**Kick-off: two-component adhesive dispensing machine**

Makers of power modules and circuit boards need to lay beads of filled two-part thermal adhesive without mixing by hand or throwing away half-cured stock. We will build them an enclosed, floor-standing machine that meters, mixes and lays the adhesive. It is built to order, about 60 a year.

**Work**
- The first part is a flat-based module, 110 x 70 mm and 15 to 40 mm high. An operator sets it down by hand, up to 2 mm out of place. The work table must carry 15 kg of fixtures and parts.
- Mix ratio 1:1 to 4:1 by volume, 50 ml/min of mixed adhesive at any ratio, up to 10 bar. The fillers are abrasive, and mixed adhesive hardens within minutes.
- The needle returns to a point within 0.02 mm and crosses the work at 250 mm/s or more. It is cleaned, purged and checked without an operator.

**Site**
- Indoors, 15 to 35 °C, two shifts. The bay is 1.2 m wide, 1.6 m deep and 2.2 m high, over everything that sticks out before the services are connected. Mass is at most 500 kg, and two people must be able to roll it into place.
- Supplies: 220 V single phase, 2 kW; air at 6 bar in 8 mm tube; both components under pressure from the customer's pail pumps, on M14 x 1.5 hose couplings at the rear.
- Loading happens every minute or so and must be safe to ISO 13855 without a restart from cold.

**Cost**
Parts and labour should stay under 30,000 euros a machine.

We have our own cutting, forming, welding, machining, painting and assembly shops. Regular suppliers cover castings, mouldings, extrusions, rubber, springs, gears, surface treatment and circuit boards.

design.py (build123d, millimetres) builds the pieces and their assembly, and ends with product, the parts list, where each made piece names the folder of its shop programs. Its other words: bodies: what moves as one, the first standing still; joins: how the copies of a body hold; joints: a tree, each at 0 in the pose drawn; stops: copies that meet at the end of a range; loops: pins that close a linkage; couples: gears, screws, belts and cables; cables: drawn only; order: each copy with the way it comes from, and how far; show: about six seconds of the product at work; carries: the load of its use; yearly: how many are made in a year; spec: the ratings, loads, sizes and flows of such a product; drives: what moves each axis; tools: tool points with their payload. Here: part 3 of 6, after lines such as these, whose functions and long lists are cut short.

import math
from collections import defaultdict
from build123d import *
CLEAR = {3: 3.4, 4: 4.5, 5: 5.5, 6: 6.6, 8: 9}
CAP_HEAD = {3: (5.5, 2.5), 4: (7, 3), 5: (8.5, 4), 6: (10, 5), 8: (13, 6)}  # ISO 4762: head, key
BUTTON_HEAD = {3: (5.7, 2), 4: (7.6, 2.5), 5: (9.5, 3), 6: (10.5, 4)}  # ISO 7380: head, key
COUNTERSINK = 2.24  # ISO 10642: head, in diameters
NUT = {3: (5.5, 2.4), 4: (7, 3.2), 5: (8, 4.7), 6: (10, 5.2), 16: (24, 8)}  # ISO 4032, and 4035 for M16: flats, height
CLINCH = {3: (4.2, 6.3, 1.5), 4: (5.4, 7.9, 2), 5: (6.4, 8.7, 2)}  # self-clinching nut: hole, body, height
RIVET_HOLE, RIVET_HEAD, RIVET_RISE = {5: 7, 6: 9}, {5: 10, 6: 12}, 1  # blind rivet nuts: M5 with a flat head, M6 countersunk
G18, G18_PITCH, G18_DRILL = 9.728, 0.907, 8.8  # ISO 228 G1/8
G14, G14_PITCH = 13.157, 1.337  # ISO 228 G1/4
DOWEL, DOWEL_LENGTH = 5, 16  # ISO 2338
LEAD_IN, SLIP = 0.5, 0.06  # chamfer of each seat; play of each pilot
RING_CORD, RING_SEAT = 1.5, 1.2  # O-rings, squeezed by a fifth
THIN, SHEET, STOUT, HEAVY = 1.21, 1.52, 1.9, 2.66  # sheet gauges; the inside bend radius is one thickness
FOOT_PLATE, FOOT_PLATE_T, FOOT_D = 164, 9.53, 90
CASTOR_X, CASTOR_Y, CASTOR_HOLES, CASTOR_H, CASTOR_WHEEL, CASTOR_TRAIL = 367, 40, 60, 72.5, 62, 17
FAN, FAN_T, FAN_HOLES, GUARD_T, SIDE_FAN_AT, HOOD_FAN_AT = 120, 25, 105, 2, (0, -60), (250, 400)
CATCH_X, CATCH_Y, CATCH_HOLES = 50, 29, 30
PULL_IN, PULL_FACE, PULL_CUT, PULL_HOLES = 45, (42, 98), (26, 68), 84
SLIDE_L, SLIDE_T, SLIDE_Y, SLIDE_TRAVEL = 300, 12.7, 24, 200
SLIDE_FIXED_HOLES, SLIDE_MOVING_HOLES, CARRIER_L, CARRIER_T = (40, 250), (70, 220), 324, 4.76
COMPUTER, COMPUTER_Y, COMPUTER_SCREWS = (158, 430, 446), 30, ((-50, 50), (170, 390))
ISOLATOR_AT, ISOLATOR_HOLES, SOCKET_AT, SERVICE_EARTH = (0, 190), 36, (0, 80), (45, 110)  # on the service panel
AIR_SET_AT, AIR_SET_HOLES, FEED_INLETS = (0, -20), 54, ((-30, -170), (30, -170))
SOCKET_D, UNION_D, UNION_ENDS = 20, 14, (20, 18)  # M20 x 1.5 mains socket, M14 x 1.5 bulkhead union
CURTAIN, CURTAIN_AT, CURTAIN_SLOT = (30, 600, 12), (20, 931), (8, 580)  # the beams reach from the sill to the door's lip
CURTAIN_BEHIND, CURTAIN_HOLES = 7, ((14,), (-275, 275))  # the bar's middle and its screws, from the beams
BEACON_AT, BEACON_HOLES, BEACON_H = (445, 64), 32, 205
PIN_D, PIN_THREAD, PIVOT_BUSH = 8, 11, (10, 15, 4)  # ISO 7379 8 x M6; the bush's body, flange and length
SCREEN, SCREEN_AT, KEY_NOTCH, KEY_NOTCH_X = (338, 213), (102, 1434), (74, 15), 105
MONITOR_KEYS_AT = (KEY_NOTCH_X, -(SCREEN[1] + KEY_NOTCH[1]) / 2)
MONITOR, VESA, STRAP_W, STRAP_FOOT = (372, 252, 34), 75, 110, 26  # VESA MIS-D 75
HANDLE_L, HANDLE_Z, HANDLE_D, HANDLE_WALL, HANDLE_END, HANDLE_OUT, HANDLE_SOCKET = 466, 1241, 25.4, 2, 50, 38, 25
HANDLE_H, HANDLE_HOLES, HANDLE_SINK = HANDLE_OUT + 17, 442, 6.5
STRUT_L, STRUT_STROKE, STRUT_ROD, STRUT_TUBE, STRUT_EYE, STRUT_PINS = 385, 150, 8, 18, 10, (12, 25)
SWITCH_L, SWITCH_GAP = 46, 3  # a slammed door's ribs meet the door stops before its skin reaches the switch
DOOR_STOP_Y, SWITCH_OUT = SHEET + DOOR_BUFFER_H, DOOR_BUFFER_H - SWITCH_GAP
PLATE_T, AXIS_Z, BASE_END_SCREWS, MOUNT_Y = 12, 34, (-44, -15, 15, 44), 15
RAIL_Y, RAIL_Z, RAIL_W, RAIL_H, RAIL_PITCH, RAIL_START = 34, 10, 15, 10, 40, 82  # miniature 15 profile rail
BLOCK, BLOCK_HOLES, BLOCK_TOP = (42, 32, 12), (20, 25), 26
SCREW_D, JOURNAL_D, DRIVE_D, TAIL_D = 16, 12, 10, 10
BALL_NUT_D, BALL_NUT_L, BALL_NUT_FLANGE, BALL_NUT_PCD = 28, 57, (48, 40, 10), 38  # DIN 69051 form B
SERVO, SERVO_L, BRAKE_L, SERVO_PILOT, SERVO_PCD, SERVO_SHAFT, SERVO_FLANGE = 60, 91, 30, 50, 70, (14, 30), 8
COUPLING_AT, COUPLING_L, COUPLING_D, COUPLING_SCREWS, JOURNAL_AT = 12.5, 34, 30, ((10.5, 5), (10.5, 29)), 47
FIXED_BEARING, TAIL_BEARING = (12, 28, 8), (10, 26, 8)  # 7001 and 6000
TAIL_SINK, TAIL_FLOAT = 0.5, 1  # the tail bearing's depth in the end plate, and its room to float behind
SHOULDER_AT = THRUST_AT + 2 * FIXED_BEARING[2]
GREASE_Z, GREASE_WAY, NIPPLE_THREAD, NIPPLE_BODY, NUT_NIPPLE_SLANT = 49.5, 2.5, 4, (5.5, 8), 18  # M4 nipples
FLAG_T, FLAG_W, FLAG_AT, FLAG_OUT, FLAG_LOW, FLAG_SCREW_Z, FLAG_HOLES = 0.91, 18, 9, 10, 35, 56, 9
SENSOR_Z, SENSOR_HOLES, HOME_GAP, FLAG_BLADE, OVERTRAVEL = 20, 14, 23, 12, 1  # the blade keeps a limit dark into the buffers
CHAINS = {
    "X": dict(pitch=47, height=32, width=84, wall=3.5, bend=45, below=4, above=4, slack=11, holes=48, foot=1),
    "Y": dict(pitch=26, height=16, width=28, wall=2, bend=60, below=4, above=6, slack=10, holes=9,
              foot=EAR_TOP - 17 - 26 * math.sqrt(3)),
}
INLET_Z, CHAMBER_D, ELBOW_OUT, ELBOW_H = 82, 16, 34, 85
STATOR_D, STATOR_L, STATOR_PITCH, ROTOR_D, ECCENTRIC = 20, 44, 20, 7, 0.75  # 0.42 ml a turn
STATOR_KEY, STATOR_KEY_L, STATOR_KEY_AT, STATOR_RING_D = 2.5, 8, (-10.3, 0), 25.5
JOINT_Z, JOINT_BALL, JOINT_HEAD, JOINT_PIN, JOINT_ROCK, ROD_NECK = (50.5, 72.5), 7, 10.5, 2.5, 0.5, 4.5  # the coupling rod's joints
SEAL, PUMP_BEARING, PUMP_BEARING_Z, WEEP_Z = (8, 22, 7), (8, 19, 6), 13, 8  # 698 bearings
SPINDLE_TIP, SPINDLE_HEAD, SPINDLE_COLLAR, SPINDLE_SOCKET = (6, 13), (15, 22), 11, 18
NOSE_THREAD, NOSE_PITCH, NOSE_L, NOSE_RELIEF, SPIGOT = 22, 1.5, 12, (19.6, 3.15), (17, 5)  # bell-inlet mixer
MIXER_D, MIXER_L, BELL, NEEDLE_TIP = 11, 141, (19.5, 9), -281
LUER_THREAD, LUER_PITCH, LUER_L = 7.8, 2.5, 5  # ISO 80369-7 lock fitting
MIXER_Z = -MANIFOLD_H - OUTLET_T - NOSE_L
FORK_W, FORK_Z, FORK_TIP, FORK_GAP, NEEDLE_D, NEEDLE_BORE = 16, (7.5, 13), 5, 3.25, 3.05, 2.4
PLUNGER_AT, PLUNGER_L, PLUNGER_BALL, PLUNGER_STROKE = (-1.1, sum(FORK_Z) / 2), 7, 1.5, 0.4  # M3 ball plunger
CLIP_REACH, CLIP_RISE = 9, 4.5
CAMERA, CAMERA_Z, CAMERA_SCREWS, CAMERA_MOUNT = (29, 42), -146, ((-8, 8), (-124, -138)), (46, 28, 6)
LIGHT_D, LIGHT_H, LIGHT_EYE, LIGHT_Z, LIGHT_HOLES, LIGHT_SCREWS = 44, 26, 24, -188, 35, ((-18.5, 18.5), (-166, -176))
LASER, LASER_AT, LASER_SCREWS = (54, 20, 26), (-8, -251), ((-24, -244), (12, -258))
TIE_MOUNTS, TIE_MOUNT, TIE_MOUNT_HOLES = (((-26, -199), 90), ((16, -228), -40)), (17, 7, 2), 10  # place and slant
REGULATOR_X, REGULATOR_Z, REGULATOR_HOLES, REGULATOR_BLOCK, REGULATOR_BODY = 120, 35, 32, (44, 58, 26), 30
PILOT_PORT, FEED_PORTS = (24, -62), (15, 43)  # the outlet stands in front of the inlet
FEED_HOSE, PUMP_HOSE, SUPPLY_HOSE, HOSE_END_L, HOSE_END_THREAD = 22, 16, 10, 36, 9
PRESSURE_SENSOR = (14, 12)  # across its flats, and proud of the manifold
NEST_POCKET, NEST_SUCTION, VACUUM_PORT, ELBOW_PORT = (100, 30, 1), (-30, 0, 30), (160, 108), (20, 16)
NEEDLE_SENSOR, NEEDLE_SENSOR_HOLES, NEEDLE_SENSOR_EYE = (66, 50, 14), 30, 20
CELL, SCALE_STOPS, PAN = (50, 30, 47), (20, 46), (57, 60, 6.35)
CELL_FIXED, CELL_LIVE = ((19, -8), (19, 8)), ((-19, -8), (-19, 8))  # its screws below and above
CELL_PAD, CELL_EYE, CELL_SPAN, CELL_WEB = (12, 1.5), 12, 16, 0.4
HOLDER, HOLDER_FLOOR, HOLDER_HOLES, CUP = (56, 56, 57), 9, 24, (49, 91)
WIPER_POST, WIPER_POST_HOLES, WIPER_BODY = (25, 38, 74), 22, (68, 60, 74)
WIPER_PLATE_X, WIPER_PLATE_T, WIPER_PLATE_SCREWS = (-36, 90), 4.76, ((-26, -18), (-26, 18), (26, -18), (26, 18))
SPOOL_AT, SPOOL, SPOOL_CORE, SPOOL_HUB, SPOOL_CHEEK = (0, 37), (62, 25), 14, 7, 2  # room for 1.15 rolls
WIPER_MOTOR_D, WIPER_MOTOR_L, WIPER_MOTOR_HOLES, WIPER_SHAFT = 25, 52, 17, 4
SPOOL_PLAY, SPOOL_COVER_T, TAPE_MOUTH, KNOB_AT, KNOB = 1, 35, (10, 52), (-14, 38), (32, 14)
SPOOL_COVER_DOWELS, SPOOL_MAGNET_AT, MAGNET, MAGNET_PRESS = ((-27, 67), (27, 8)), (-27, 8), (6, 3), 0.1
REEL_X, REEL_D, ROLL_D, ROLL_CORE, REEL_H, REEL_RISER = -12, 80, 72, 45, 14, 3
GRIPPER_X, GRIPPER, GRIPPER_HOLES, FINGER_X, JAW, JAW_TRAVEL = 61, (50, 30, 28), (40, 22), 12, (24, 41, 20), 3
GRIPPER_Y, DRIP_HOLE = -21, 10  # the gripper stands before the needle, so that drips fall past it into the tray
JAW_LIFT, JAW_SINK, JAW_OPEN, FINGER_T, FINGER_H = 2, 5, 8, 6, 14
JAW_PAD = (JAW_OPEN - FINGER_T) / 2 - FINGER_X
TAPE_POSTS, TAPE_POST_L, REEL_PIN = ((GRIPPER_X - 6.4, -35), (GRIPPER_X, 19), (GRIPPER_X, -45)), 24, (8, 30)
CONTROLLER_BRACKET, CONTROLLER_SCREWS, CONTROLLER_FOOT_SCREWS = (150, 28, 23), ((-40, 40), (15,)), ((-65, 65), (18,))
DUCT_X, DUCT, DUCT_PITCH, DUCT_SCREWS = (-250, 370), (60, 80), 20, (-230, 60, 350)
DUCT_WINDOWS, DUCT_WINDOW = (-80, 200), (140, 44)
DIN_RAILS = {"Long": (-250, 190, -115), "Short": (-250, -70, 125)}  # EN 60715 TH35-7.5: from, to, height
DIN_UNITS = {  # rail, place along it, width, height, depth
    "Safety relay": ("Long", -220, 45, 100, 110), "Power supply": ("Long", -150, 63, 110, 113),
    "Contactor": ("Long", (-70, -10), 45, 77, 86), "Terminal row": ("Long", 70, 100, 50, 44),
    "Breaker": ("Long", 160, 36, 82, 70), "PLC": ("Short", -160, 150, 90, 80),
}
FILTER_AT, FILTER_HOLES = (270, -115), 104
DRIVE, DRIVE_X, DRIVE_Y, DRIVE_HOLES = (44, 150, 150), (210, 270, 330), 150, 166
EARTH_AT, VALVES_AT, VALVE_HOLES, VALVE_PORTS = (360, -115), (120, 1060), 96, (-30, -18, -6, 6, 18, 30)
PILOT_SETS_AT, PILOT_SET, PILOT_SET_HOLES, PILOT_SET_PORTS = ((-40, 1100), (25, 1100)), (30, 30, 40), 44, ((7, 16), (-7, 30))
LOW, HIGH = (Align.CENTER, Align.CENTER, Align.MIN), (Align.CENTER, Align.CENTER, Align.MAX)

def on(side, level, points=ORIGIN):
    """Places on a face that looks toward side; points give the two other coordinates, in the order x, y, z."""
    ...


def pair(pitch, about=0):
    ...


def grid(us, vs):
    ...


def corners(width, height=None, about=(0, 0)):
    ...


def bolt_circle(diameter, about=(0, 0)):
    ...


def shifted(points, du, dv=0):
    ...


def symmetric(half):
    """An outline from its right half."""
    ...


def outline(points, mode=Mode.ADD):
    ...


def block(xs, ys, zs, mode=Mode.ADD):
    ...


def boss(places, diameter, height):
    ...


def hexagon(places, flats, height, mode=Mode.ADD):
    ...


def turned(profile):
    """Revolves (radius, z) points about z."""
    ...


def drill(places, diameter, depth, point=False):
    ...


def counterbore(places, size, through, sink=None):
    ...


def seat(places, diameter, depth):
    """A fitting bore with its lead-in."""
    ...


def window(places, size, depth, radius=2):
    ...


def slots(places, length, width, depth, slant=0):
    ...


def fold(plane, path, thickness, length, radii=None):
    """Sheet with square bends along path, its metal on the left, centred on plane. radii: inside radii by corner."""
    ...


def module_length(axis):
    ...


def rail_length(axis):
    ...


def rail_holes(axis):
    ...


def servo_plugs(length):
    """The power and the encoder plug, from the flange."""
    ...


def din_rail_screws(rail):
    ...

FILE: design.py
def make_wiper_plate():
    with BuildPart() as plate:
        block(WIPER_PLATE_X, (TAPE_POSTS[0][1] - 7, WIPER_BODY[1] / 2), (0, WIPER_PLATE_T))
        block(pair(14, GRIPPER_X), (TAPE_POSTS[2][1] - 7, 0), (0, WIPER_PLATE_T))
        fillet(plate.edges().filter_by(Axis.Z), 4)
        seat(on("+Z", WIPER_PLATE_T, TAPE_POSTS), DOWEL, WIPER_PLATE_T)
        window(on("+Z", WIPER_PLATE_T, grid(pair(2 * FINGER_X - JAW_TRAVEL, GRIPPER_X), [GRIPPER_Y])), (FINGER_T + JAW_TRAVEL + 2, 12),
               WIPER_PLATE_T)  # the jaws cover them
        drill(on("+Z", WIPER_PLATE_T, [(GRIPPER_X, 0)]), DRIP_HOLE, WIPER_PLATE_T)
        drill(on("+Z", WIPER_PLATE_T, WIPER_PLATE_SCREWS), CLEAR[4], WIPER_PLATE_T)
        drill(on("+Z", WIPER_PLATE_T, corners(*GRIPPER_HOLES, about=(GRIPPER_X, GRIPPER_Y))), CLEAR[3], WIPER_PLATE_T)
        drill(on("+Z", WIPER_PLATE_T, [(REEL_X, 0)]), 4, WIPER_PLATE_T)
    return plate.part


def make_wiper_jaw():
    """Pinches the tape round the needle. x = 0 is the finger's outer face; of the two holes, each jaw uses the front one."""
    (length, width, height), pad = JAW, JAW_PAD
    with BuildPart() as jaw:
        block((pad, pad + length), pair(width), (0, height))
        chamfer(jaw.edges().filter_by(Axis.Y).group_by(Axis.Z)[-1].sort_by(Axis.X)[-1], 6)
        block((-FINGER_T - 0.5, 0), pair(width), (0, FINGER_H - JAW_LIFT), Mode.SUBTRACT)
        counterbore(on("+X", pad + length, grid(pair(GRIPPER_Y), [8 - JAW_LIFT])), 3, pad + length, JAW_SINK)
    return jaw.part


def make_take_up_spool():
    """The tape's leader is stuck to the core; the set screw sits behind the cheek, clear of the tape."""
    (diameter, length), core, cheek = SPOOL, SPOOL_CORE / 2, SPOOL_HUB + SPOOL_CHEEK
    with BuildPart() as spool:
        turned([(0, 0), (core, 0), (core, SPOOL_HUB), (diameter / 2, SPOOL_HUB), (diameter / 2, cheek), (core, cheek), (core, length),
                (0, length)])
        seat(on("-Z", 0), WIPER_SHAFT, length)
        drill(on("+X", core, [(0, SPOOL_HUB / 2)]), 3, core)
    return spool.part


def make_controller_bracket():
    """Origin on the deck, under the middle of the controller's back."""
    width, foot, height = CONTROLLER_BRACKET
    with BuildPart() as bracket:
        fold(Plane.YZ, [(0, height), (0, 0), (foot, 0)], STOUT, width)
        drill(on("-Y", 0, grid(*CONTROLLER_SCREWS)), CLEAR[4], STOUT)
        drill(on("+Z", STOUT, grid(*CONTROLLER_FOOT_SCREWS)), CLEAR[5], STOUT)
    return bracket.part


# ==== Standard parts ================================================================================================
def make_cap_screw(size, length):
    head, key = CAP_HEAD[size]
    tip = min(0.12 * size, 0.6)
    with BuildPart() as screw:
        turned([(0, -length), (size / 2 - tip, -length), (size / 2, tip - length), (size / 2, 0), (head / 2, 0),
                (head / 2, 0.9 * size), (head / 2 - 0.1 * size, size), (0, size)])
        hexagon(on("+Z", size), key, -0.55 * size, Mode.SUBTRACT)
    return screw.part


def make_button_screw(size, length):
    (head, key), height = BUTTON_HEAD[size], 0.55 * size
    tip = min(0.12 * size, 0.6)
    with BuildPart() as screw:
        turned([(0, -length), (size / 2 - tip, -length), (size / 2, tip - length), (size / 2, 0), (head / 2, 0),
                (head / 2, 0.15 * height), (0.455 * head, 0.4 * height), (0.2 * head, height), (0, height)])
        hexagon(on("+Z", height), key, -0.6 * height, Mode.SUBTRACT)
    return screw.part


def make_countersunk_screw(size, length):
    head = size * COUNTERSINK / 2
    with BuildPart() as screw:
        turned([(0, -length), (size / 2 - 0.6, -length), (size / 2, 0.6 - length), (size / 2, size / 2 - head), (head, 0), (0, 0)])
        hexagon(on("+Z", 0), BUTTON_HEAD[size][1], -0.4 * size, Mode.SUBTRACT)
    return screw.part


def make_set_screw(size, length):
    tip = min(0.12 * size, 0.6)
    with BuildPart() as screw:
        turned([(0, -length), (size / 2 - tip, -length), (size / 2, tip - length), (size / 2, 0), (0, 0)])
        hexagon(on("+Z", 0), size / 2, -0.39 * length, Mode.SUBTRACT)
    return screw.part


def make_shoulder_screw(shoulder, length, size, thread):
    """ISO 7379; origin on the shoulder's seat."""
    r, head = shoulder / 2 - 0.015, CAP_HEAD[shoulder][0] / 2
    with BuildPart() as screw:
        turned([(0, -thread), (size / 2, -thread), (size / 2, 0), (r, 0), (r, length), (head, length), (head, length + size - 0.5),
                (0, length + size - 0.5)])
        hexagon(on("+Z", length + size - 0.5), shoulder / 2, -3, Mode.SUBTRACT)
    return screw.part


def make_nut(size, flats, height):
    with BuildPart() as nut:
        hexagon(on("+Z", 0), flats, height)
        drill(on("+Z", height), size, height)
    return nut.part


def make_stiff_nut(size, height):
    with BuildPart() as nut:
        add(make_nut(size, *NUT[size]))
        turned([(size / 2, 1), (NUT[size][0] / 2 - 0.25, 1), (NUT[size][0] / 2 - 0.25, NUT[size][1]), (0.4 * NUT[size][0], height),
                (size / 2, height)])
    return nut.part


def make_flange_nut():
    with BuildPart() as nut:
        add(make_nut(4, NUT[4][0], 4.6))
        add(make_ring(4, 10, 0.8))
    return nut.part


def make_rivet_nut(size, depth):
    """At its length as set. The collar that folds out behind the wall is left off."""
    r, head, neck, thread = RIVET_HOLE[size] / 2, RIVET_HEAD[size] / 2, 0.4 * RIVET_HOLE[size], size + 0.5 - depth
    top = [(r, 0), (head, 0), (head, RIVET_RISE), (neck, RIVET_RISE)] if size == 5 else [(r, r - head), (head, 0), (neck, 0)]
    with BuildPart() as nut:
        turned([(size / 2, -depth), (r, -depth), *top, (neck, thread), (size / 2, thread)])
    return nut.part


def make_pin(diameter, length):
    with BuildPart() as pin:
        Cylinder(diameter / 2, length, align=LOW)
        chamfer(pin.edges().filter_by(GeomType.CIRCLE), 0.5)
    return pin.part


def make_stud(size, length):
    with BuildPart() as stud:
        Cylinder(size / 2, length, align=LOW)
        chamfer(stud.edges().sort_by(Axis.Z)[-1], 0.6)
    return stud.part


def make_pivot_bush():
    body, flange, length = PIVOT_BUSH
    with BuildPart() as bush:
        boss(on("+Z", 0), flange, 1)
        boss(on("-Z", 0), body, length - 1)
        drill(on("+Z", 1), PIN_D + 0.05, length)
    return bush.part


def make_clinch_nut(size):
    shank, body, height = CLINCH[size]
    with BuildPart() as nut:
        turned([(size / 2, -0.9), (shank / 2, -0.9), (shank / 2, 0), (body / 2, 0), (body / 2, height), (size / 2, height)])
    return nut.part


def make_ring(bore, outside, height):
    with BuildPart() as ring:
        Cylinder(outside / 2, height, align=LOW)
        drill(on("+Z", height), bore, height)
    return ring.part


def make_inner_ring(bore, outside, width):
    return make_ring(bore, bore + 0.32 * (outside - bore), width)


def make_outer_ring(bore, outside, width):
    return make_ring(bore + 0.32 * (outside - bore) + 0.6, outside, width)


def make_circlip(groove, outside, thickness):
    with BuildPart() as clip:
        add(make_ring(groove, outside, thickness))
        block((0, outside), pair(1.5), (0, thickness), Mode.SUBTRACT)
    return clip.part


def make_o_ring(bore):
    with BuildPart() as ring:
        Torus((bore + RING_CORD) / 2, RING_CORD / 2)
    return ring.part


def make_buffer(diameter, height, stud):
    with BuildPart() as buffer:
        boss(on("+Z", 0), diameter, height)
        fillet(buffer.edges().sort_by(Axis.Z)[-1], 1.5)
        boss(on("-Z", 0), *stud)
    return buffer.part


def make_standoff(size, height):
    with BuildPart() as standoff:
        hexagon(on("+Z", 0), NUT[size][0], height)
        boss(on("-Z", 0), size, 2 * size)
        drill(on("+Z", height), size, 2 * size)
    return standoff.part


def make_grommet(hole, length, sheet):
    """Its rib catches behind a sheet, and is squeezed in a thick plate."""
    r = hole / 2
    with BuildPart() as grommet:
        turned([(r - 2, -length), (r, -length), (r, -sheet - 2), (r + 0.5, -sheet), (r, -sheet), (r, 0), (r + 4, 0), (r + 3, 2),
                (r - 1, 2), (r - 2, 1)])
    return grommet.part


def make_shaft_seal():
    shaft, outside, width = SEAL[0] / 2, SEAL[1] / 2, SEAL[2]
    with BuildPart() as seal:
        turned([(outside, 0), (outside, width), (shaft + 1, width), (shaft, 2.5), (shaft, 1.5), (shaft + 2, 1),
                (shaft + 2.5, width - 2),
                (outside - 2, width - 2), (outside - 2, 0)])
    return seal.part


def make_earth_lug():
    with BuildPart() as lug:
        add(make_ring(5.3, 10, 1))
        block(pair(4), (3.5, 9), (0, 1))
        boss(on("+Y", 8, [(0, 2.8)]), 5.4, 9)
    return lug.part


def make_slab(width, height, thickness):
    with BuildPart() as slab:
        Box(width, height, thickness, align=LOW)
    return slab.part


# ==== Bought units of the cabinet ===================================================================================
def make_foot_stud():
    with BuildPart() as stud:
        boss(on("+Z", 12), 16, 108)
        boss(on("+Z", 30), 22, 10)
        hexagon(on("+Z", 41), 24, 14)
    return stud.part


def make_foot_pad():
    with BuildPart() as pad:
        turned([(0, 0), (FOOT_D / 2 - 2, 0), (FOOT_D / 2, 3), (FOOT_D / 2, 13), (17, 30), (8, 30), (8, 12), (0, 12)])
    return pad.part


def make_castor_fork():
    axle = CASTOR_WHEEL / 2 - CASTOR_H
    with BuildPart() as fork:
        with BuildSketch():
            RectangleRounded(CASTOR_HOLES + 14, CASTOR_HOLES + 14, 6)
        extrude(amount=-3)
        boss(on("-Z", -3), 70, 6)
        with BuildSketch(Plane.XZ.offset(21), Plane.XZ.offset(-24)):
            outline([(-30, -8), (-27, axle + 6), (-8, axle - 14), (CASTOR_TRAIL + 7, axle - 10), (CASTOR_TRAIL + 7, -8)])
        extrude(amount=3)
        with BuildSketch(Plane.XZ):  # brake pedal
            outline([(30, -5), (30, -9), (48, -22), (66, -14), (74, -5), (70, -4), (52, -8)])
        extrude(amount=11, both=True)
        boss(on("+Y", -28, [(CASTOR_TRAIL, axle)]), 8, 56)
        for side, level in zip(("-Y", "+Y"), pair(48)):  # the brake's rivets
            boss(on(side, level, grid((3, 19), [-14])), 7, 1.5)
        drill(on("+Z", 0, corners(CASTOR_HOLES)), CLEAR[6], 3)
    return fork.part


def make_castor_wheel():
    with BuildPart() as wheel:
        Cylinder(CASTOR_WHEEL / 2, 41)
        fillet(wheel.edges().filter_by(GeomType.CIRCLE), 6)
        Hole(4.05)
    return wheel.part


def make_pull():
    with BuildPart() as pull:
        with BuildSketch():
            RectangleRounded(*PULL_FACE, 4)
        extrude(amount=2.5)
        chamfer(pull.edges().group_by(Axis.Z)[-1], 1.5)
        window(on("+Z", 2.5), (PULL_CUT[0] - 5, PULL_CUT[1] - 3), 2.5)
        drill(on("+Z", 2.5, grid([0], pair(PULL_HOLES))), CLEAR[3], 2.5)
    return pull.part


def make_pull_cup():
    with BuildPart() as cup:
        with BuildSketch():
            RectangleRounded(PULL_CUT[0] - 0.8, PULL_CUT[1] - 0.8, 2)
        extrude(amount=-14)
        window(on("+Z", 0), (PULL_CUT[0] - 3, PULL_CUT[1] - 3), 12.5, 1)
    return cup.part


def make_magnetic_catch():
    with BuildPart() as catch:
        block(pair(46), pair(11, CATCH_Y), (-3, 0))
        block(pair(20), pair(11, CATCH_Y), (-18, 0))
        block(pair(20), (SHEET, CATCH_Y), (-18, -7))
        drill(on("+Z", 0, grid(pair(CATCH_HOLES), [CATCH_Y])), CLEAR[4], 3)
    return catch.part


def make_slide_rail():
    """x runs back from its front end, z toward the drawer."""
    with BuildPart() as rail:
        block((0, SLIDE_L), pair(35), (0, 11))
        block((0, SLIDE_L - 2), pair(28.2), (1.2, 9.6), Mode.SUBTRACT)
        block((0, SLIDE_L - 2), pair(22), (9, 11), Mode.SUBTRACT)
        block((SLIDE_L - SLIDE_TRAVEL - 12, SLIDE_L - SLIDE_TRAVEL - 8), (8, 14.2), (1, 4))  # end stop
        drill(on("-Z", 0, grid(SLIDE_FIXED_HOLES, [0])), CLEAR[4], 2)
    return rail.part


def make_slide_runner():
    with BuildPart() as runner:
        block((0, SLIDE_L - 2), pair(28), (4.5, 9.5))
        block((0, SLIDE_L - 2), pair(21), (4.5, SLIDE_T))
        block((0, SLIDE_L - 2), pair(16), (4.5, SLIDE_T - 3), Mode.SUBTRACT)
        block((SLIDE_L - 8, SLIDE_L - 2), (8, 14), (1.3, 5))
        drill(on("+Z", SLIDE_T, grid(SLIDE_FIXED_HOLES, [0])), 10, 4)
        drill(on("+Z", SLIDE_T, grid(SLIDE_MOVING_HOLES, [0])), 4, 4)
    return runner.part


def make_keyboard():
    with BuildPart() as keyboard:
        Box(380, 130, 14, align=LOW)
        with Locations((-42, 0, 14)), GridLocations(19, 19, 14, 5):
            Box(16, 16, 4, align=LOW)
        window(on("+Z", 14, [(140, 0)]), (75, 90), 1)
    return keyboard.part

def make_computer():
    """A rack case on its side. Origin under the middle of its face."""
    width, depth, height = COMPUTER
    columns = [14 + 21 * (k - 1.5) for k in range(4)]
    rows = [*range(233, 392, 8), *range(174, 195, 8), *range(63, 85, 8)]
    with BuildPart() as case:
        block(pair(width), (0, depth), (0, height))
        block((-38, 72), (-4, 0), (40, 208))  # drive doors
        block((-38, 72), (-4, 0), (220, 402))
        with Locations(*on("-Y", -4, grid(columns, rows))):
            Box(16, 4.5, 8, align=HIGH, mode=Mode.SUBTRACT)
        for z in (20, 416):  # handles
            block((-57, 61), (-26, 0), pair(13, z))
            block((-47, 51), (-17, 0), pair(13, z), Mode.SUBTRACT)
        boss(on("-Y", 0, grid((-44, 48), (6, 438))), 8, 2)  # screws of the rack ears
        boss(on("-Y", -4, [(66, 310)]), 9, 7)  # knob of the filter door
        boss(on("-Y", -4, [(61, 120)]), 17, 6)  # lock and key
        block(pair(3, 61), (-24, -10), (100, 126))
        window(on("+Y", depth, [(0, 60)]), (28, 20), 6)  # mains inlet
        window(on("+Y", depth, grid([0], (300, 330, 360, 390))), (16, 14), 6)  # data sockets
        drill(on("-Z", 0, grid(*COMPUTER_SCREWS)), 5, 10)
    return case.part


def make_computer_panel():
    with BuildPart() as panel:
        Box(53, 61, 2, align=LOW)
        boss(on("+Z", 2, grid((-14, 0, 14), (-20, -9, 2, 20))), 5, 1)
    return panel.part


def make_computer_trim(keys):
    with BuildPart() as trim:
        Box(24, 174, 2, align=LOW)
        for y, diameter in keys:
            boss(on("+Z", 2, [(0, y)]), diameter, 1.5)
    return trim.part


def make_fan():
    with BuildPart() as fan:
        with BuildSketch(Plane.XY, Plane.XY.offset(FAN_T - 4)):
            RectangleRounded(FAN, FAN, 6)
        extrude(amount=4)
        boss(on("+Z", 0), FAN - 1, FAN_T)
        drill(on("+Z", FAN_T), FAN - 4.5, FAN_T)
        boss(on("+Z", 0), 42, FAN_T - 2)
        with PolarLocations(39, 4, 45):  # struts
            Box(40, 4, 3, align=LOW)
        with Locations((0, 0, 14)), PolarLocations(36, 7):  # blades
            Box(38, 26, 1.4, rotation=(35, 0, 0))
        boss(on("+Z", 0, corners(FAN_HOLES)), 9, FAN_T)
        drill(on("+Z", FAN_T, corners(FAN_HOLES)), 4.3, FAN_T)
    return fan.part


def make_fan_guard():
    """Welded wire, drawn square."""
    with BuildPart() as guard:
        with BuildSketch():
            for radius in range(FAN // 2 - 3, 10, -9):
                Circle(radius)
                Circle(radius - GUARD_T, mode=Mode.SUBTRACT)
            for slant in (45, -45):
                Rectangle(FAN_HOLES * math.sqrt(2), 2 * GUARD_T, rotation=slant)
            with Locations(*corners(FAN_HOLES)):
                Circle(CLEAR[4])
                Circle(CLEAR[4] / 2, mode=Mode.SUBTRACT)
        extrude(amount=GUARD_T)
    return guard.part


def make_isolator():
    with BuildPart() as switch:
        Box(46, 46, 40, align=LOW)
        drill(on("-Z", 0, corners(ISOLATOR_HOLES)), 4, 10)
        drill(on("-Z", 0), 8, 10)
    return switch.part


def make_isolator_knob():
    with BuildPart() as knob:
        Box(48, 48, 5, align=LOW)
        boss(on("+Z", 5), 29, 6)
        block(pair(9), pair(34), (5, 25))
        boss(on("-Z", 0), 7.9, 10)
        drill(on("+Z", 5, corners(ISOLATOR_HOLES)), CLEAR[4], 5)
    return knob.part


def make_mains_socket():
    with BuildPart() as socket:
        hexagon(on("+Z", 0), 26, 4)
        boss(on("+Z", -10), SOCKET_D, 28)
        drill(on("+Z", 18), 16, 12)
        with Locations((0, 0, 6)), PolarLocations(4, 3, 90):
            Cylinder(1.25, 9, align=LOW)
    return socket.part


def make_union():
    with BuildPart() as union:
        hexagon(on("+Z", 0), 19, 6)
        boss(on("+Z", -UNION_ENDS[0]), UNION_D, sum(UNION_ENDS))
        drill(on("+Z", UNION_ENDS[1]), 7, sum(UNION_ENDS))
    return union.part


def make_union_cap():
    with BuildPart() as cap:
        hexagon(on("+Z", 0), 19, 12)
        drill(on("-Z", 0), UNION_D, HOSE_END_THREAD)
    return cap.part


def make_air_set():
    """Filter regulator. Its outlet passes through the panel on z = 0; y is up."""
    with BuildPart() as unit:
        block(pair(AIR_SET_HOLES + 12), pair(30), (0, 3))
        block(pair(40), pair(40), (3, 45))
        boss(on("+Y", 20, [(0, 25)]), 30, 40)
        boss(on("-Y", -20, [(0, 25)]), 34, 65)
        boss(on("+Z", 45), 36, 14)
        boss(on("+X", 20, [(12, 30)]) + on("-Z", 0), 13.5, 18)
        drill(on("+X", 38, [(12, 30)]) + on("-Z", -18), 8, 12)
        drill(on("+Z", 3, grid(pair(AIR_SET_HOLES), [0])), CLEAR[4], 3)
    return unit.part


def make_valve_island():
    with BuildPart() as island:
        block(pair(VALVE_HOLES + 14), pair(60), (0, 6))
        block(pair(80), pair(60), (6, 26))
        with Locations((0, 0, 26)), GridLocations(20, 1, 4, 1):
            Box(18, 80, 28, align=LOW)
        drill(on("+Z", 6, grid(pair(VALVE_HOLES), [0])), CLEAR[5], 6)
        drill(on("-Y", -30, grid(VALVE_PORTS, [16])), 6, 8)
        drill(on("+Y", 30, [(0, 16)]), 8, 8)
    return island.part


def make_pilot_regulator():
    """Sets the pilot air, and so the outlet, of one feed regulator. Origin under its foot; the gauge looks toward +y."""
    _, depth, height = PILOT_SET
    with BuildPart() as regulator:
        block(pair(PILOT_SET_HOLES + 12), pair(depth), (0, 3))
        Box(*PILOT_SET, align=LOW)
        turned([(0, height), (9, height), (9, height + 8), (13, height + 8), (12, height + 30), (0, height + 30)])  # knob
        boss(on("+Y", depth / 2, [(0, 22)]), 28, 12)
        drill(on("+Y", depth / 2 + 12, [(0, 22)]), 25, 2)
        drill(on("-Y", -depth / 2, PILOT_SET_PORTS), 4, 8)
        drill(on("+Z", 3, grid(pair(PILOT_SET_HOLES), [0])), CLEAR[5], 3)
    return regulator.part


def make_din_rail(rail):
    start, end, height = DIN_RAILS[rail]
    with BuildPart() as hat:
        with BuildSketch(Plane.YZ.offset(start)):
            outline(symmetric([(13.5, 0), (13.5, 6.5), (17.5, 6.5), (17.5, 7.5), (12.5, 7.5), (12.5, 1)]))
        extrude(amount=end - start)
        drill(on("+Z", 1, shifted(din_rail_screws(rail), 0, -height)), CLEAR[4], 1)
    return hat.part


def make_din_unit(name):
    """A case that clips on the rail, with a row of terminals above and below."""
    width, height, depth = DIN_UNITS[name][2:]
    terminals = [9 * (k - (width // 9 - 1) / 2) for k in range(width // 9)]
    with BuildPart() as unit:
        block(pair(width), pair(height), (4, depth * 0.75))
        block(pair(width), pair(height * 0.55), (4, depth))
        block(pair(width), pair(35), (6.5, 7.5), Mode.SUBTRACT)
        block(pair(width), pair(31), (4, 6.5), Mode.SUBTRACT)
        drill(on("+Z", depth * 0.75, grid(terminals, pair(height * 0.78))), 4.6, 4)
    return unit.part


def make_line_filter():
    with BuildPart() as case:
        block(pair(FILTER_HOLES + 12), pair(30), (0, 1.5))
        block(pair(86), pair(58), (0, 45))
        drill(on("+Z", 1.5, grid(pair(FILTER_HOLES), [0])), CLEAR[4], 1.5)
    return case.part


def make_servo_drive():
    width, height, depth = DRIVE
    with BuildPart() as drive:
        block(pair(width), pair(DRIVE_HOLES + 12), (0, 4))
        Box(*DRIVE, align=LOW)
        with Locations((width / 2, 0, 45)), Locations(*[(0, 0, 10 * k) for k in range(-3, 4)]):  # heat sink
            Box(20, height, 5, mode=Mode.SUBTRACT)
        window(on("+Z", depth, [(0, 58)]), (30, 14), 1)
        window(on("+Z", depth, grid(pair(20), (25,))), (14, 16), 6, 1)
        drill(on("+Z", 4, grid([0], pair(DRIVE_HOLES))), CLEAR[4], 4)
    return drive.part


def make_duct():
    height, depth = DUCT
    with BuildPart() as duct:
        block(DUCT_X, pair(height), (0, depth))
        block(DUCT_X, pair(height - 3), (2, depth), Mode.SUBTRACT)
        with Locations(*[(x, 0, 12) for x in range(DUCT_X[0] + DUCT_PITCH // 2, DUCT_X[1], DUCT_PITCH)]):
            Box(11, height, depth, align=LOW, mode=Mode.SUBTRACT)
        window(on("+Z", 2, grid(DUCT_WINDOWS, [0])), DUCT_WINDOW, 2, 4)
        drill(on("+Z", 2, grid(DUCT_SCREWS, [0])), CLEAR[4], 2)
    return duct.part


def make_stop_button():
    with BuildPart() as button:
        turned([(0, -22), (11, -22), (11, 0), (14.5, 0), (14.5, 11), (10, 11), (10, 18), (20, 22), (20, 32), (14, 37), (0, 38)])
    return button.part


def make_contact_block():
    """Screws onto the stop button's barrel and clamps it to the panel."""
    with BuildPart() as contacts:
        boss(on("+Z", 0), 29, 22)
        block(pair(22), pair(38), (22, 45))
        drill(on("-Z", 0), 22, 21)
    return contacts.part


def make_push_button():
    with BuildPart() as button:
        turned([(0, -28), (6.5, -28), (6.5, -16), (8, -16), (8, 0), (9.5, 0), (9, 2), (6.4, 2), (6.4, 1), (6, 1), (6, 2.3),
                (0, 2.3)])
    return button.part


def make_beacon_base():
    with BuildPart() as base:
        turned([(0, 0), (31, 0), (31, 5), (27, 7), (25, 60), (24, 60), (24, 62), (25, 62), (25, 76), (24, 76), (24, 78), (25, 78),
                (25, 86), (23, 88), (23, 106), (0, 106)])
        drill(on("-Z", 0, grid(pair(BEACON_HOLES), [0])), 4, 10)
    return base.part


def make_beacon_lens():
    return make_ring(40, 45, BEACON_H - 113)


def make_beacon_cap():
    with BuildPart() as cap:
        turned([(0, 0), (23, 0), (23, 5), (21, 7), (0, 7)])
    return cap.part


def make_light_curtain():
    """Origin in the middle of its row of beams, which leave toward -z."""
    with BuildPart() as bar:
        with Locations((CURTAIN_BEHIND, 0)):
            Box(*CURTAIN, align=LOW)
        window(on("-Z", 0), [size - 2 for size in CURTAIN_SLOT], 0.5)
        drill(on("-Z", 0, grid(*CURTAIN_HOLES)), 4, 10)
    return bar.part


def strut_eye():
    boss(on("+X", 0.1 - STRUT_EYE / 2), 16, STRUT_EYE - 0.2)
    drill(on("+X", STRUT_EYE), PIN_D + 0.1, 2 * STRUT_EYE)


def make_strut_tube():
    """Origin in its eye; the rod leaves along z."""
    mouth, rod, r = STRUT_STROKE + 62, STRUT_ROD / 2 + 0.05, STRUT_TUBE / 2
    with BuildPart() as strut:
        turned([(0, 5), (rod, 5), (rod, 18), (r, 20), (r, mouth), (rod, mouth), (rod, mouth - 10), (r - 1.2, mouth - 10),
                (r - 1.2, 24), (0, 24)])
        strut_eye()
    return strut.part


def make_strut_rod():
    piston, r, bore = STRUT_L - STRUT_STROKE - 50, STRUT_ROD / 2, STRUT_TUBE / 2 - 1.25
    with BuildPart() as rod:
        turned([(0, 5), (r, 5), (r, piston), (bore, piston), (bore, piston + 8), (0, piston + 8)])
        strut_eye()
    return rod.part


def make_door_switch():
    with BuildPart() as switch:
        boss(on("-Z", SWITCH_OUT), 12, SWITCH_L)
        hexagon(on("+Z", -HEAVY - 4), 17, 4)
    return switch.part


def make_handle_end():
    """Origin on the door; the bar enters from -x."""
    with BuildPart() as end:
        block(pair(HANDLE_END), pair(34), (0, HANDLE_H))
        fillet(end.edges().filter_by(Axis.X).group_by(Axis.Z)[-1], 15)
        chamfer(end.faces().sort_by(Axis.X)[-1].edges(), 4)
        drill(on("-X", -HANDLE_END / 2, [(0, HANDLE_OUT)]), HANDLE_D + 0.15, HANDLE_SOCKET + 0.1)
        counterbore(on("+Z", HANDLE_H, [((HANDLE_HOLES - HANDLE_L + HANDLE_END) / 2, 0)]), 6, HANDLE_H, HANDLE_SINK)
    return end.part


def make_monitor():
    """Its face lies on z = 0 and looks toward +z."""
    with BuildPart() as monitor:
        Box(*MONITOR, align=HIGH)
        chamfer(monitor.edges().group_by(Axis.Z)[0], 8)
        window(on("+Z", 0, [(0, 5)]), (SCREEN[0] - 25, SCREEN[1] - 35), 2, 0.3)
        window(on("+Z", 0, [MONITOR_KEYS_AT]), [size + 1 for size in KEY_NOTCH], 1, 0.3)
        keys = [(KEY_NOTCH_X + 12 * k, 5 - SCREEN[1] / 2) for k in range(-1, 4)]  # flush in the bezel
        drill(on("+Z", 0, keys), 6, 1)
        boss(on("+Z", -1, keys), 4, 1)
        drill(on("-Z", -MONITOR[2], corners(VESA)), 4, 10)
    return monitor.part


# ==== Bought units of the axes ======================================================================================
def rail_section(play):
    side, waist = RAIL_W / 2 + play, RAIL_W / 2 - 1.2 + play
    return symmetric([(side, 0), (side, 4.5), (waist, 5.8), (waist, 6.8), (side, 8), (side, RAIL_H + play)])


def make_rail(axis):
    holes = on("+Z", RAIL_H, grid(rail_holes(axis), [0]))
    with BuildPart() as rail:
        with BuildSketch(Plane.YZ):
            outline(rail_section(0))
        extrude(amount=rail_length(axis))
        drill(holes, 3.5, RAIL_H)
        drill(holes, 6, 4.5)
    return rail.part


def make_guide_block():
    (length, width, height), top = BLOCK, BLOCK_TOP - RAIL_Z
    with BuildPart() as runner:
        block(pair(27), pair(width), (top - height, top))
        block(pair(length), pair(width - 1), (top - height, top - 0.6))  # end caps and wipers
        with BuildSketch(Plane.YZ):
            outline(rail_section(0.05))
        extrude(amount=length, both=True, mode=Mode.SUBTRACT)
        drill(on("+Z", top, corners(*BLOCK_HOLES)), 3, 4.5)
        drill(on("+Z", top), GREASE_WAY, top - RAIL_H)  # top grease port; its seal ring is not drawn
    return runner.part


def make_ball_screw(axis):
    """Along z, measured from the motor's flange."""
    tail = module_length(axis) - PLATE_T + TAIL_SINK
    groove = tail + TAIL_BEARING[2]
    with BuildPart() as screw:
        turned([(0, JOURNAL_AT - 15), (DRIVE_D / 2, JOURNAL_AT - 15), (DRIVE_D / 2, JOURNAL_AT), (JOURNAL_D / 2, JOURNAL_AT),
                (JOURNAL_D / 2, SHOULDER_AT), (SCREW_D / 2,
                                               SHOULDER_AT), (SCREW_D / 2, tail - 1), (SCREW_D / 2 - 1, tail), (TAIL_D / 2, tail),
                (TAIL_D / 2, groove), (4.8, groove), (4.8,
                                                      groove + 1.1), (TAIL_D / 2, groove + 1.1), (TAIL_D / 2, groove + 2.5), (0, groove + 2.5)])
    return screw.part


def nut_grease_port():
    """On the flange's rim, looking out through the slot between wall and cover."""
    return Rot(0, 0, -NUT_NIPPLE_SLANT) * on("-X", 0.5 - BALL_NUT_FLANGE[0] / 2, [(0, BALL_NUT_FLANGE[2] / 2)])[0]


def make_ball_nut():
    across, flats, thickness = BALL_NUT_FLANGE
    with BuildPart() as nut:
        with BuildSketch():
            Circle(across / 2)
            Rectangle(across, flats, mode=Mode.INTERSECT)
        extrude(amount=thickness)
        boss(on("-Z", 0), BALL_NUT_D, BALL_NUT_L - thickness)
        drill(on("+Z", thickness), SCREW_D, BALL_NUT_L)
        drill(on("+Z", thickness, bolt_circle(BALL_NUT_PCD) + grid(pair(BALL_NUT_PCD), [0])), CLEAR[5], thickness)
        drill([nut_grease_port() * Pos(0, 0, 1)], 7, 1)
        drill([nut_grease_port()], 4, NIPPLE_THREAD + 1)
        drill([nut_grease_port()], GREASE_WAY, across / 2)
    return nut.part


def make_grease_nipple(angled):
    """Origin on its seat. The head of the angled kind looks along -x."""
    flats, height = NIPPLE_BODY[0], NIPPLE_BODY[1] if angled else 3
    (neck,) = on("-X", 1 - flats / 2, [(0, height - 3)]) if angled else on("+Z", height - 1)
    with BuildPart() as nipple:
        boss(on("-Z", 0), 4, NIPPLE_THREAD)
        hexagon(on("+Z", 0), flats, height)
        boss([neck], 3.5, 3)
        with Locations(neck * Pos(0, 0, 3)):
            Cone(2.4, 1.5, 3, align=LOW)
        drill(on("-Z", -NIPPLE_THREAD), 2, NIPPLE_THREAD + height - 1.5)
        drill([neck * Pos(0, 0, 6)], 1.2, 7.5)
    return nipple.part


def make_lock_nut():
    with BuildPart() as nut:
        boss(on("+Z", 0), 16, 4.5)
        hexagon(on("+Z", 4.5), 17, 6)
        drill(on("-Z", 0), JOURNAL_D, 11)
    return nut.part


def make_coupling():
    with BuildPart() as coupling:
        r, shaft, half = COUPLING_D / 2, SERVO_SHAFT[0] / 2, SERVO_SHAFT[1] - COUPLING_AT + 1
        turned([(shaft, 0), (r, 0), (r, 13), (r - 3, 13), (r - 3, 15), (r, 15), (r, 19), (r - 3, 19), (r - 3, 21), (r, 21),
                (r, COUPLING_L), (DRIVE_D / 2, COUPLING_L), (DRIVE_D / 2, half), (shaft, half)])
        for _, z in COUPLING_SCREWS:
            block((0, r), pair(1), pair(16, z), Mode.SUBTRACT)
        counterbore(on("+Y", r, COUPLING_SCREWS), 3, r, r - 3)
        drill(on("+Y", 0, COUPLING_SCREWS), 3, r)
    return coupling.part


def make_servo(length):
    """The flange lies on z = 0, the shaft toward +z; the plugs look toward +x."""
    with BuildPart() as servo:
        Box(SERVO, SERVO, length, align=HIGH)
        chamfer(servo.edges().filter_by(Axis.Z), 3)
        with Locations((0, 0, -SERVO_FLANGE)), GridLocations(SERVO, SERVO, 2, 2):
            Box(22, 22, length, align=HIGH, mode=Mode.SUBTRACT)
        boss(on("+Z", 0), SERVO_PILOT - 0.04, 3)
        for z in servo_plugs(length):
            block((SERVO / 2, SERVO / 2 + 10), pair(20), pair(18, z))
        drill(on("+Z", 3), SERVO_SHAFT[0] + 0.1, 60)
        drill(on("+Z", 0, bolt_circle(SERVO_PCD)), CLEAR[5], SERVO_FLANGE)
    return servo.part


def make_servo_shaft():
    with BuildPart() as shaft:
        boss(on("+Z", -56), SERVO_SHAFT[0], 56 + SERVO_SHAFT[1])
        chamfer(shaft.edges().sort_by(Axis.Z)[-1], LEAD_IN)
    return shaft.part


def make_photo_sensor():
    with BuildPart() as sensor:
        block(pair(SENSOR_HOLES + 7), pair(7), (0, 2.5))
        block(pair(7), (-5, 22), (0, FLAG_OUT + 6))
        block(pair(7), (13, 22), pair(5, FLAG_OUT + FLAG_T / 2), Mode.SUBTRACT)
        drill(on("+Z", 2.5, grid(pair(SENSOR_HOLES), [0])), CLEAR[3], 2.5)
    return sensor.part


def make_chain_link(axis):
    """From its pins at the origin to its eyes one pitch along x."""
    pitch, height, width, wall = (CHAINS[axis][key] for key in ("pitch", "height", "width", "wall"))
    r, side = height / 2, width / 2
    with BuildPart() as link:
        block((r + 0.4, pitch - r - 0.4), (side - 2 * wall, side), pair(height))
        block((0, pitch / 2), (side - 2 * wall, side - wall - 0.1), pair(height))
        boss(on("+Y", side - 2 * wall), height, wall - 0.1)
        boss(on("+Y", side - 2 * wall), height / 3, 2 * wall)
        block((pitch / 2, pitch), (side - wall + 0.1, side), pair(height))
        boss(on("-Y", side, [(pitch, 0)]), height, wall - 0.1)
        drill(on("+Y", side, [(pitch, 0)]), height / 3 + 0.2, wall)
        mirror(about=Plane.XZ)
        for z in pair(height - wall):  # cross bars
            block(pair(pitch * 0.3, pitch / 2), pair(width - 2 * wall - 1), pair(wall, z))
    return link.part


def make_chain_end(axis, foot, hole):
    """An end link whose foot stands below it (above, if negative)."""
    pitch, height, width, wall, holes = (CHAINS[axis][key] for key in ("pitch", "height", "width", "wall", "holes"))
    way, inside = math.copysign(1, foot), width - 4 * wall
    with BuildPart() as link:
        add(make_chain_link(axis))
        block((0, pitch), pair(inside), (0, way * height), Mode.SUBTRACT)
        block(pair(pitch * 0.4, pitch / 2), pair(inside + 1), (way * (wall - height / 2), -way * height / 2 - foot))
        drill(on("+Z", 2 * height, grid([pitch / 2], pair(holes))), hole, 4 * height)
    return link.part


# ==== Bought units of the head and the stations =====================================================================
def make_gear_motor(diameter, length, pilot, shaft, holes):
    """Its face lies on z = 0, the shaft toward +z."""
    r = diameter / 2
    with BuildPart() as motor:
        turned([(0, -length), (r - 2, -length), (r - 2, 14 - length), (r, 14 - length), (r, -0.37 * length),
                (r - 0.5, -0.36 * length),
                (r, -0.35 * length), (r, 0), (pilot / 2 - 0.03, 0), (pilot / 2 - 0.03, 2.5), (0, 2.5)])
        block(pair(15), pair(7), (-length - 4, -length))  # plug
        drill(on("+Z", 2.5), shaft + 0.1, 12)
        drill(on("+Z", 0, holes), 3, 7)
    return motor.part


def make_gear_shaft(diameter, length, flat):
    with BuildPart() as shaft:
        boss(on("+Z", -9), diameter, length + 9)
        block((flat, diameter), pair(diameter), (5, length), Mode.SUBTRACT)
    return shaft.part


def make_stator():
    """Fluororubber with a two-start cavity, bonded into a keyed steel sleeve; both are one solid here."""
    with BuildPart() as stator:
        Cylinder((STATOR_D - SLIP) / 2, STATOR_L, align=LOW)
        boss(on("+Z", RING_SEAT, [STATOR_KEY_AT]), STATOR_KEY - 0.15, STATOR_KEY_L - 1)
        with BuildSketch(Plane.XY.offset(-1), mode=Mode.PRIVATE) as cavity:
            SlotCenterToCenter(4 * ECCENTRIC, ROTOR_D)
        add(Solid.extrude_linear_with_rotation(cavity.sketch.face(), (0, 0, -1), (0, 0, STATOR_L + 2),
                                               360 * (STATOR_L + 2) / STATOR_PITCH), mode=Mode.SUBTRACT)
    return stator.part


def joint_socket(centre):
    """Takes a ball of the coupling rod, which leaves along z, and its pin."""
    drill([centre * Pos(0, 0, JOINT_BALL / 2)], JOINT_BALL + 0.1, JOINT_BALL / 2)
    with Locations(centre):
        Sphere(JOINT_BALL / 2 + 0.01, mode=Mode.SUBTRACT)  # this seat bears the rotor's thrust
    drill([centre * place for place in on("+Y", JOINT_HEAD / 2)], JOINT_PIN, JOINT_HEAD)


def pin_joints():
    """The one in the rotor's head lies on the rotor's axis, the one in the hub on the spindle's."""
    return on("+Z", JOINT_Z[0], [(ECCENTRIC, 0)]) + on("-Z", JOINT_Z[1])


def make_rotor():
    """A one-start helix with the head of its pin joint."""
    phase = math.radians(720 * 1.5 / STATOR_PITCH)
    with BuildPart() as rotor:
        boss(on("+Z", STATOR_L + 1, [(ECCENTRIC, 0)]), JOINT_HEAD, JOINT_Z[0] + JOINT_BALL / 2 - STATOR_L - 1)
        with BuildSketch(Plane.XY.offset(0.5), mode=Mode.PRIVATE) as lobe:
            with Locations((ECCENTRIC * (1 + math.cos(phase)), ECCENTRIC * math.sin(phase))):
                Circle(ROTOR_D / 2)
        add(Solid.extrude_linear_with_rotation(lobe.sketch.face(), (ECCENTRIC, 0, 0.5), (0, 0, STATOR_L + 1),
                                               720 * (STATOR_L + 1) / STATOR_PITCH))
        joint_socket(pin_joints()[0])
    return rotor.part


def make_coupling_rod():
    """It leans 2 degrees as the rotor orbits; its slots let it rock twice as far on each pin. Origin in the lower ball."""
    length = math.hypot(ECCENTRIC, JOINT_Z[1] - JOINT_Z[0])
    with BuildPart() as rod:
        boss(on("+Z", 0), ROD_NECK, length)
        with Locations((0, 0, 0), (0, 0, length)):
            Sphere(JOINT_BALL / 2)
        slots(on("+Y", JOINT_BALL / 2, grid([0], (0, length))), JOINT_PIN + JOINT_ROCK, JOINT_PIN + 0.02, JOINT_BALL, 90)
    return rod.part


def make_pump_hub():
    low, step = JOINT_Z[1] - JOINT_BALL / 2, JOINT_Z[1] + 3
    with BuildPart() as hub:
        turned([(0, low), (JOINT_HEAD / 2, low), (JOINT_HEAD / 2, step), (6, step), (6, INLET_Z + 7), (0, INLET_Z + 7)])
        joint_socket(pin_joints()[1])
        drill(on("+Z", INLET_Z + 7), SPINDLE_TIP[0], 11)
        drill(on("+X", 6, [(0, INLET_Z)]), 3, 6)
    return hub.part


def make_joint_sleeve():
    """Keeps the pin and the grease in, and the adhesive out. Origin in the ball."""
    head, neck, mouth = JOINT_HEAD / 2, ROD_NECK / 2, JOINT_BALL / 2
    with BuildPart() as sleeve:
        turned([(head, -3), (head + 1, -3), (head + 1, mouth + 0.5), (neck + 1, mouth + 4), (neck, mouth + 4), (neck, mouth + 3),
                (head, mouth)])
    return sleeve.part


def make_inlet_elbow():
    """A swivel elbow with its hose ferrule. The thread points to -z, the hose leaves along y."""
    upright = on("+Y", -7, [(0, ELBOW_OUT)])
    with BuildPart() as elbow:
        boss(on("+Z", -8), G18, ELBOW_OUT + 4)
        hexagon(on("+Z", 0), 14, 18)
        block(pair(15), (-7.5, 12), pair(16, ELBOW_OUT))
        boss(upright, 12, 40)
        hexagon(on("+Y", 16, [(0, ELBOW_OUT)]), 14, 11)
        with Locations(*on("+Y", 30, [(0, ELBOW_OUT)])):
            Cone(6.5, 10, 26, align=LOW)
        boss(on("+Y", 56, [(0, ELBOW_OUT)]), 23, ELBOW_H - 56)
        drill(on("-Z", -8), 5.5, ELBOW_OUT + 8)
        drill(on("+Y", ELBOW_H, [(0, ELBOW_OUT)]), 6.5, ELBOW_H + 3.5)
    return elbow.part


def make_mixer():
    """Origin on the bell's rim."""
    bell, r, end = BELL[0] / 2, MIXER_D / 2, -MIXER_L
    with BuildPart() as mixer:
        turned([(SPIGOT[0] / 2, 0), (bell, 0), (bell, -BELL[1]), (r, -BELL[1]), (r, end - LUER_L),
                (LUER_THREAD / 2, end - LUER_L), (LUER_THREAD / 2, end), (2, end), (2, end - 7), (1.1, end - 7),
                (1.1, end), (r - 1.5, end + 5), (r - 1.5, -7.5), (SPIGOT[0] / 2, -6.5)])
        for k in range(14):  # mixing elements, each across the one before
            with Locations(Location((0, 0, -18 - 8 * k), (0, 0, 90 * k))):
                Box(MIXER_D - 2, 0.8, 8.4)
    return mixer.part


def make_needle():
    """Luer-lock hub (ISO 80369-7); origin on its rim. The 6 % cone is drawn parallel."""
    tip = NEEDLE_TIP - MIXER_Z + MIXER_L
    with BuildPart() as needle:
        turned([(2, 0), (LUER_THREAD / 2, 0), (LUER_THREAD / 2, -LUER_L), (3.2, -10), (NEEDLE_D / 2, -13), (NEEDLE_D / 2, tip),
                (NEEDLE_BORE / 2, tip), (NEEDLE_BORE / 2, -9), (2, -7.5)])
    return needle.part


def make_ball_plunger():
    """Origin on its nose. The ball is drawn right out, into the needle that holds it back."""
    with BuildPart() as plunger:
        boss(on("-Z", 0), 3, PLUNGER_L)
        with Locations((0, 0, PLUNGER_STROKE - PLUNGER_BALL / 2)):
            Sphere(PLUNGER_BALL / 2)
        block(pair(3), pair(0.4), (-PLUNGER_L, 0.5 - PLUNGER_L), Mode.SUBTRACT)
    return plunger.part


def make_camera():
    """Origin on the C-mount flange; it looks down."""
    width, height = CAMERA
    with BuildPart() as camera:
        Box(width, width, height, align=LOW)
        chamfer(camera.edges().filter_by(Axis.Z), 2)
        boss(on("+Z", height), 12, 12)
        drill(on("-Z", 0), 25.4, 5)
        drill(on("+Y", width / 2, shifted(grid(*CAMERA_SCREWS), 0, -CAMERA_Z)), 3, 6)
    return camera.part


def make_lens():
    with BuildPart() as lens:
        turned([(0, 4), (12.7, 4), (12.7, 0), (14, 0), (14, -10), (15, -10), (15, -18), (14, -18), (14, -24), (15, -24), (15, -30),
                (12, -32), (12, -38), (10, -38), (9, -36), (0, -37)])
    return lens.part


def make_ring_light():
    with BuildPart() as light:
        turned([(LIGHT_EYE / 2, 0), (LIGHT_D / 2, 0), (LIGHT_D / 2, -LIGHT_H), (LIGHT_D / 2 - 2, -LIGHT_H),
                (LIGHT_EYE / 2, -LIGHT_H / 2)])
        drill(on("+Z", 0, grid(pair(LIGHT_HOLES), [0])), 3, 8)
    return light.part


def make_height_sensor():
    width, depth, height = LASER
    with BuildPart() as sensor:
        block(pair(width), (-depth, 0), pair(height))
        chamfer(sensor.edges().filter_by(Axis.Y), 2)
        window(on("-Z", -height / 2, [(0, -depth / 2)]), (30, 10), 1)
        drill(on("+Y", 0, shifted(LASER_SCREWS, -LASER_AT[0], -LASER_AT[1])), CLEAR[3], depth)
    return sensor.part


def make_regulator():
    """Air-piloted feed regulator. Origin behind its port block; y is up and z forward."""
    width, depth, height = REGULATOR_BLOCK
    with BuildPart() as regulator:
        Box(width, height, depth, align=LOW)
        boss(on("-Y", -height / 2, [(0, REGULATOR_BODY / 2)]), 16, 20)
        block(pair(32), (-74, -30), (2, REGULATOR_BODY - 2))
        chamfer(regulator.edges().filter_by(Axis.Z).filter_by_position(Axis.Y, -75, -29), 5)
        hexagon(on("+X", -PILOT_PORT[0], [(PILOT_PORT[1], REGULATOR_BODY / 2)]), 12, 2 * PILOT_PORT[0])
        drill(on("+Z", REGULATOR_BODY - 2, [(0, PILOT_PORT[1])]), 5, 7)
        drill(on("+Y", height / 2, grid([0], FEED_PORTS)), G14, HOSE_END_THREAD + 3)
        counterbore(on("+Z", depth, grid(pair(REGULATOR_HOLES), [0])), 4, depth)
    return regulator.part


def make_hose_end(hose, swivel):
    """Crimped on its hose. Origin under the hexagon, which is a swivel nut for a union or has a G1/4 stud below it."""
    with BuildPart() as end:
        hexagon(on("+Z", 0), 19, 12)
        turned([(0, 12), (6, 12), (hose / 2 + 2, 15), (hose / 2 + 2, HOSE_END_L), (0, HOSE_END_L)])
        if swivel:
            drill(on("-Z", 0), UNION_D, HOSE_END_THREAD)
        else:
            boss(on("-Z", 0), G14, HOSE_END_THREAD)
        drill(on("+Z", HOSE_END_L), 6.5, HOSE_END_L + HOSE_END_THREAD)
    return end.part


def make_pressure_sensor():
    with BuildPart() as sensor:
        hexagon(on("+Z", 0), *PRESSURE_SENSOR)
        boss(on("-Z", 0), G18, 10)
    return sensor.part


def make_gauge():
    with BuildPart() as gauge:
        turned([(0, -5), (2.5, -5), (2.5, 0), (14, 0), (14, 12), (12.5, 12), (12.5, 10), (0, 10)])
        with Locations((0, 0, 10)):
            Box(17, 1.2, 1, rotation=(0, 0, 40), align=LOW)
            with PolarLocations(10.5, 9, -45, 304):
                Box(2.5, 0.6, 0.6, mode=Mode.SUBTRACT)
    return gauge.part


def make_p_clip(lead):
    with BuildPart() as clip:
        block((-6, CLIP_REACH - 1), pair(10), (0, 2))
        boss(on("+Y", -5, [(CLIP_REACH, CLIP_RISE)]), 2 * CLIP_RISE, 10)
        drill(on("+Y", 5, [(CLIP_REACH, CLIP_RISE)]), lead + 0.1, 10)
        drill(on("+Z", 2), CLEAR[4], 2)
    return clip.part


def make_tie_mount():
    length, width, height = TIE_MOUNT
    with BuildPart() as mount:
        with BuildSketch():
            SlotOverall(length, width)
        extrude(amount=height)
        block(pair(3), pair(width), (0, height / 2), Mode.SUBTRACT)
        drill(on("+Z", height, grid(pair(TIE_MOUNT_HOLES), [0])), CLEAR[3], height)
    return mount.part


def make_push_fitting(thread, hose):
    with BuildPart() as fitting:
        hexagon(on("+Z", 0), hose + 5, 8)
        boss(on("+Z", 8), hose + 4, 7)
        boss(on("-Z", 0), thread, 5)
        drill(on("+Z", 15), hose, 10)
        drill(on("-Z", -5), thread / 2, 12)
    return fitting.part


def make_push_elbow(hose):
    """G1/8; the tube leaves along y."""
    reach, height = ELBOW_PORT
    with BuildPart() as elbow:
        hexagon(on("+Z", 0), 14, 6)
        boss(on("+Z", -5), G18, height + 5)
        boss(on("+Y", -7, [(0, height)]), hose + 4, reach + 7)
        drill(on("+Y", reach, [(0, height)]), hose, reach + 3)
        drill(on("-Z", -5), 5, height + 5)
    return elbow.part


def make_needle_sensor():
    """Two crossed light beams in a frame. Origin on the stand's top edge; it reaches back along y."""
    width, depth, height = NEEDLE_SENSOR
    with BuildPart() as sensor:
        block(pair(width), (-5, depth - 5), (0, height))
        block(pair(width - 6), (0, 10), (-22, 0))
        drill(on("+Z", height, [(0, NEEDLE_SENSOR_EYE)]), 18, height)
        drill(on("-Y", 0, grid(pair(NEEDLE_SENSOR_HOLES), [-12])), 4, 9)
    return sensor.part


def make_weighing_cell():
    """A parallelogram on four thin webs. It stands on a pad at its right end and carries the pan on a pad at its left."""
    (length, width, height), (pad, rise) = CELL, CELL_PAD
    eyes = height - 2 * (rise + CELL_WEB) - CELL_EYE
    with BuildPart() as cell:
        with BuildSketch(Plane.XZ):
            with Locations((0, height / 2)):
                Rectangle(length, height - 2 * rise)
                Rectangle(CELL_SPAN, eyes, mode=Mode.SUBTRACT)
                with GridLocations(CELL_SPAN, eyes, 2, 2):
                    Circle(CELL_EYE / 2, mode=Mode.SUBTRACT)
            with Locations(((length - pad) / 2, rise), ((pad - length) / 2, height - rise)):
                Rectangle(pad, 2 * rise)
        extrude(amount=width / 2, both=True)
        drill(on("+Z", height, CELL_LIVE) + on("-Z", 0, CELL_FIXED), 4, 10)
    return cell.part


def make_cup():
    r, height = CUP[0] / 2, CUP[1]
    with BuildPart() as cup:
        turned([(0, 0), (r, 0), (r, height - 2), (r + 1.5, height - 2), (r + 1.5, height), (r - 0.8, height), (r - 0.8, 0.8),
                (0, 0.8)])
    return cup.part


def make_gripper():
    """Its top lies on z = 0."""
    with BuildPart() as body:
        Box(*GRIPPER, align=HIGH)
        block(pair(GRIPPER[0] - 10), pair(14.1), (-9.05, -3.95), Mode.SUBTRACT)
        block(pair(GRIPPER[0] - 10), pair(10.1), (-5, 0), Mode.SUBTRACT)
        drill(on("+Z", 0, corners(*GRIPPER_HOLES)), 3, 8)
    return body.part


def make_gripper_finger():
    with BuildPart() as finger:
        block(pair(FINGER_T, FINGER_X), pair(10), (-5, WIPER_PLATE_T + FINGER_H))
        block(pair(12, FINGER_X), pair(14), (-9, -4))
        drill(on("+X", FINGER_X + FINGER_T / 2, [(0, WIPER_PLATE_T + 8)]), 3, 6)
    return finger.part


def make_tape_reel():
    with BuildPart() as reel:
        r = REEL_D / 2
        turned([(4.1, 0), (r, 0), (r, 2), (ROLL_CORE / 2, 2), (ROLL_CORE / 2, REEL_H + 2), (r, REEL_H + 2), (r, REEL_H + 5),
                (11, REEL_H + 9), (11, REEL_H + 13), (4.1, REEL_H + 13)])
    return reel.part


def make_cover_knob():
    r, height = KNOB[0] / 2, KNOB[1]
    with BuildPart() as knob:
        turned([(0, 0), (r / 2, 0), (r / 2, height / 3), (r, height - 6), (r, height - 2), (r - 2, height), (0, height)])
        counterbore(on("+Z", height), 4, height, 2)
    return knob.part


def make_magnet():
    with BuildPart() as magnet:
        boss(on("+Z", 0), *MAGNET)
        chamfer(magnet.edges().filter_by(GeomType.CIRCLE), 0.2)
    return magnet.part
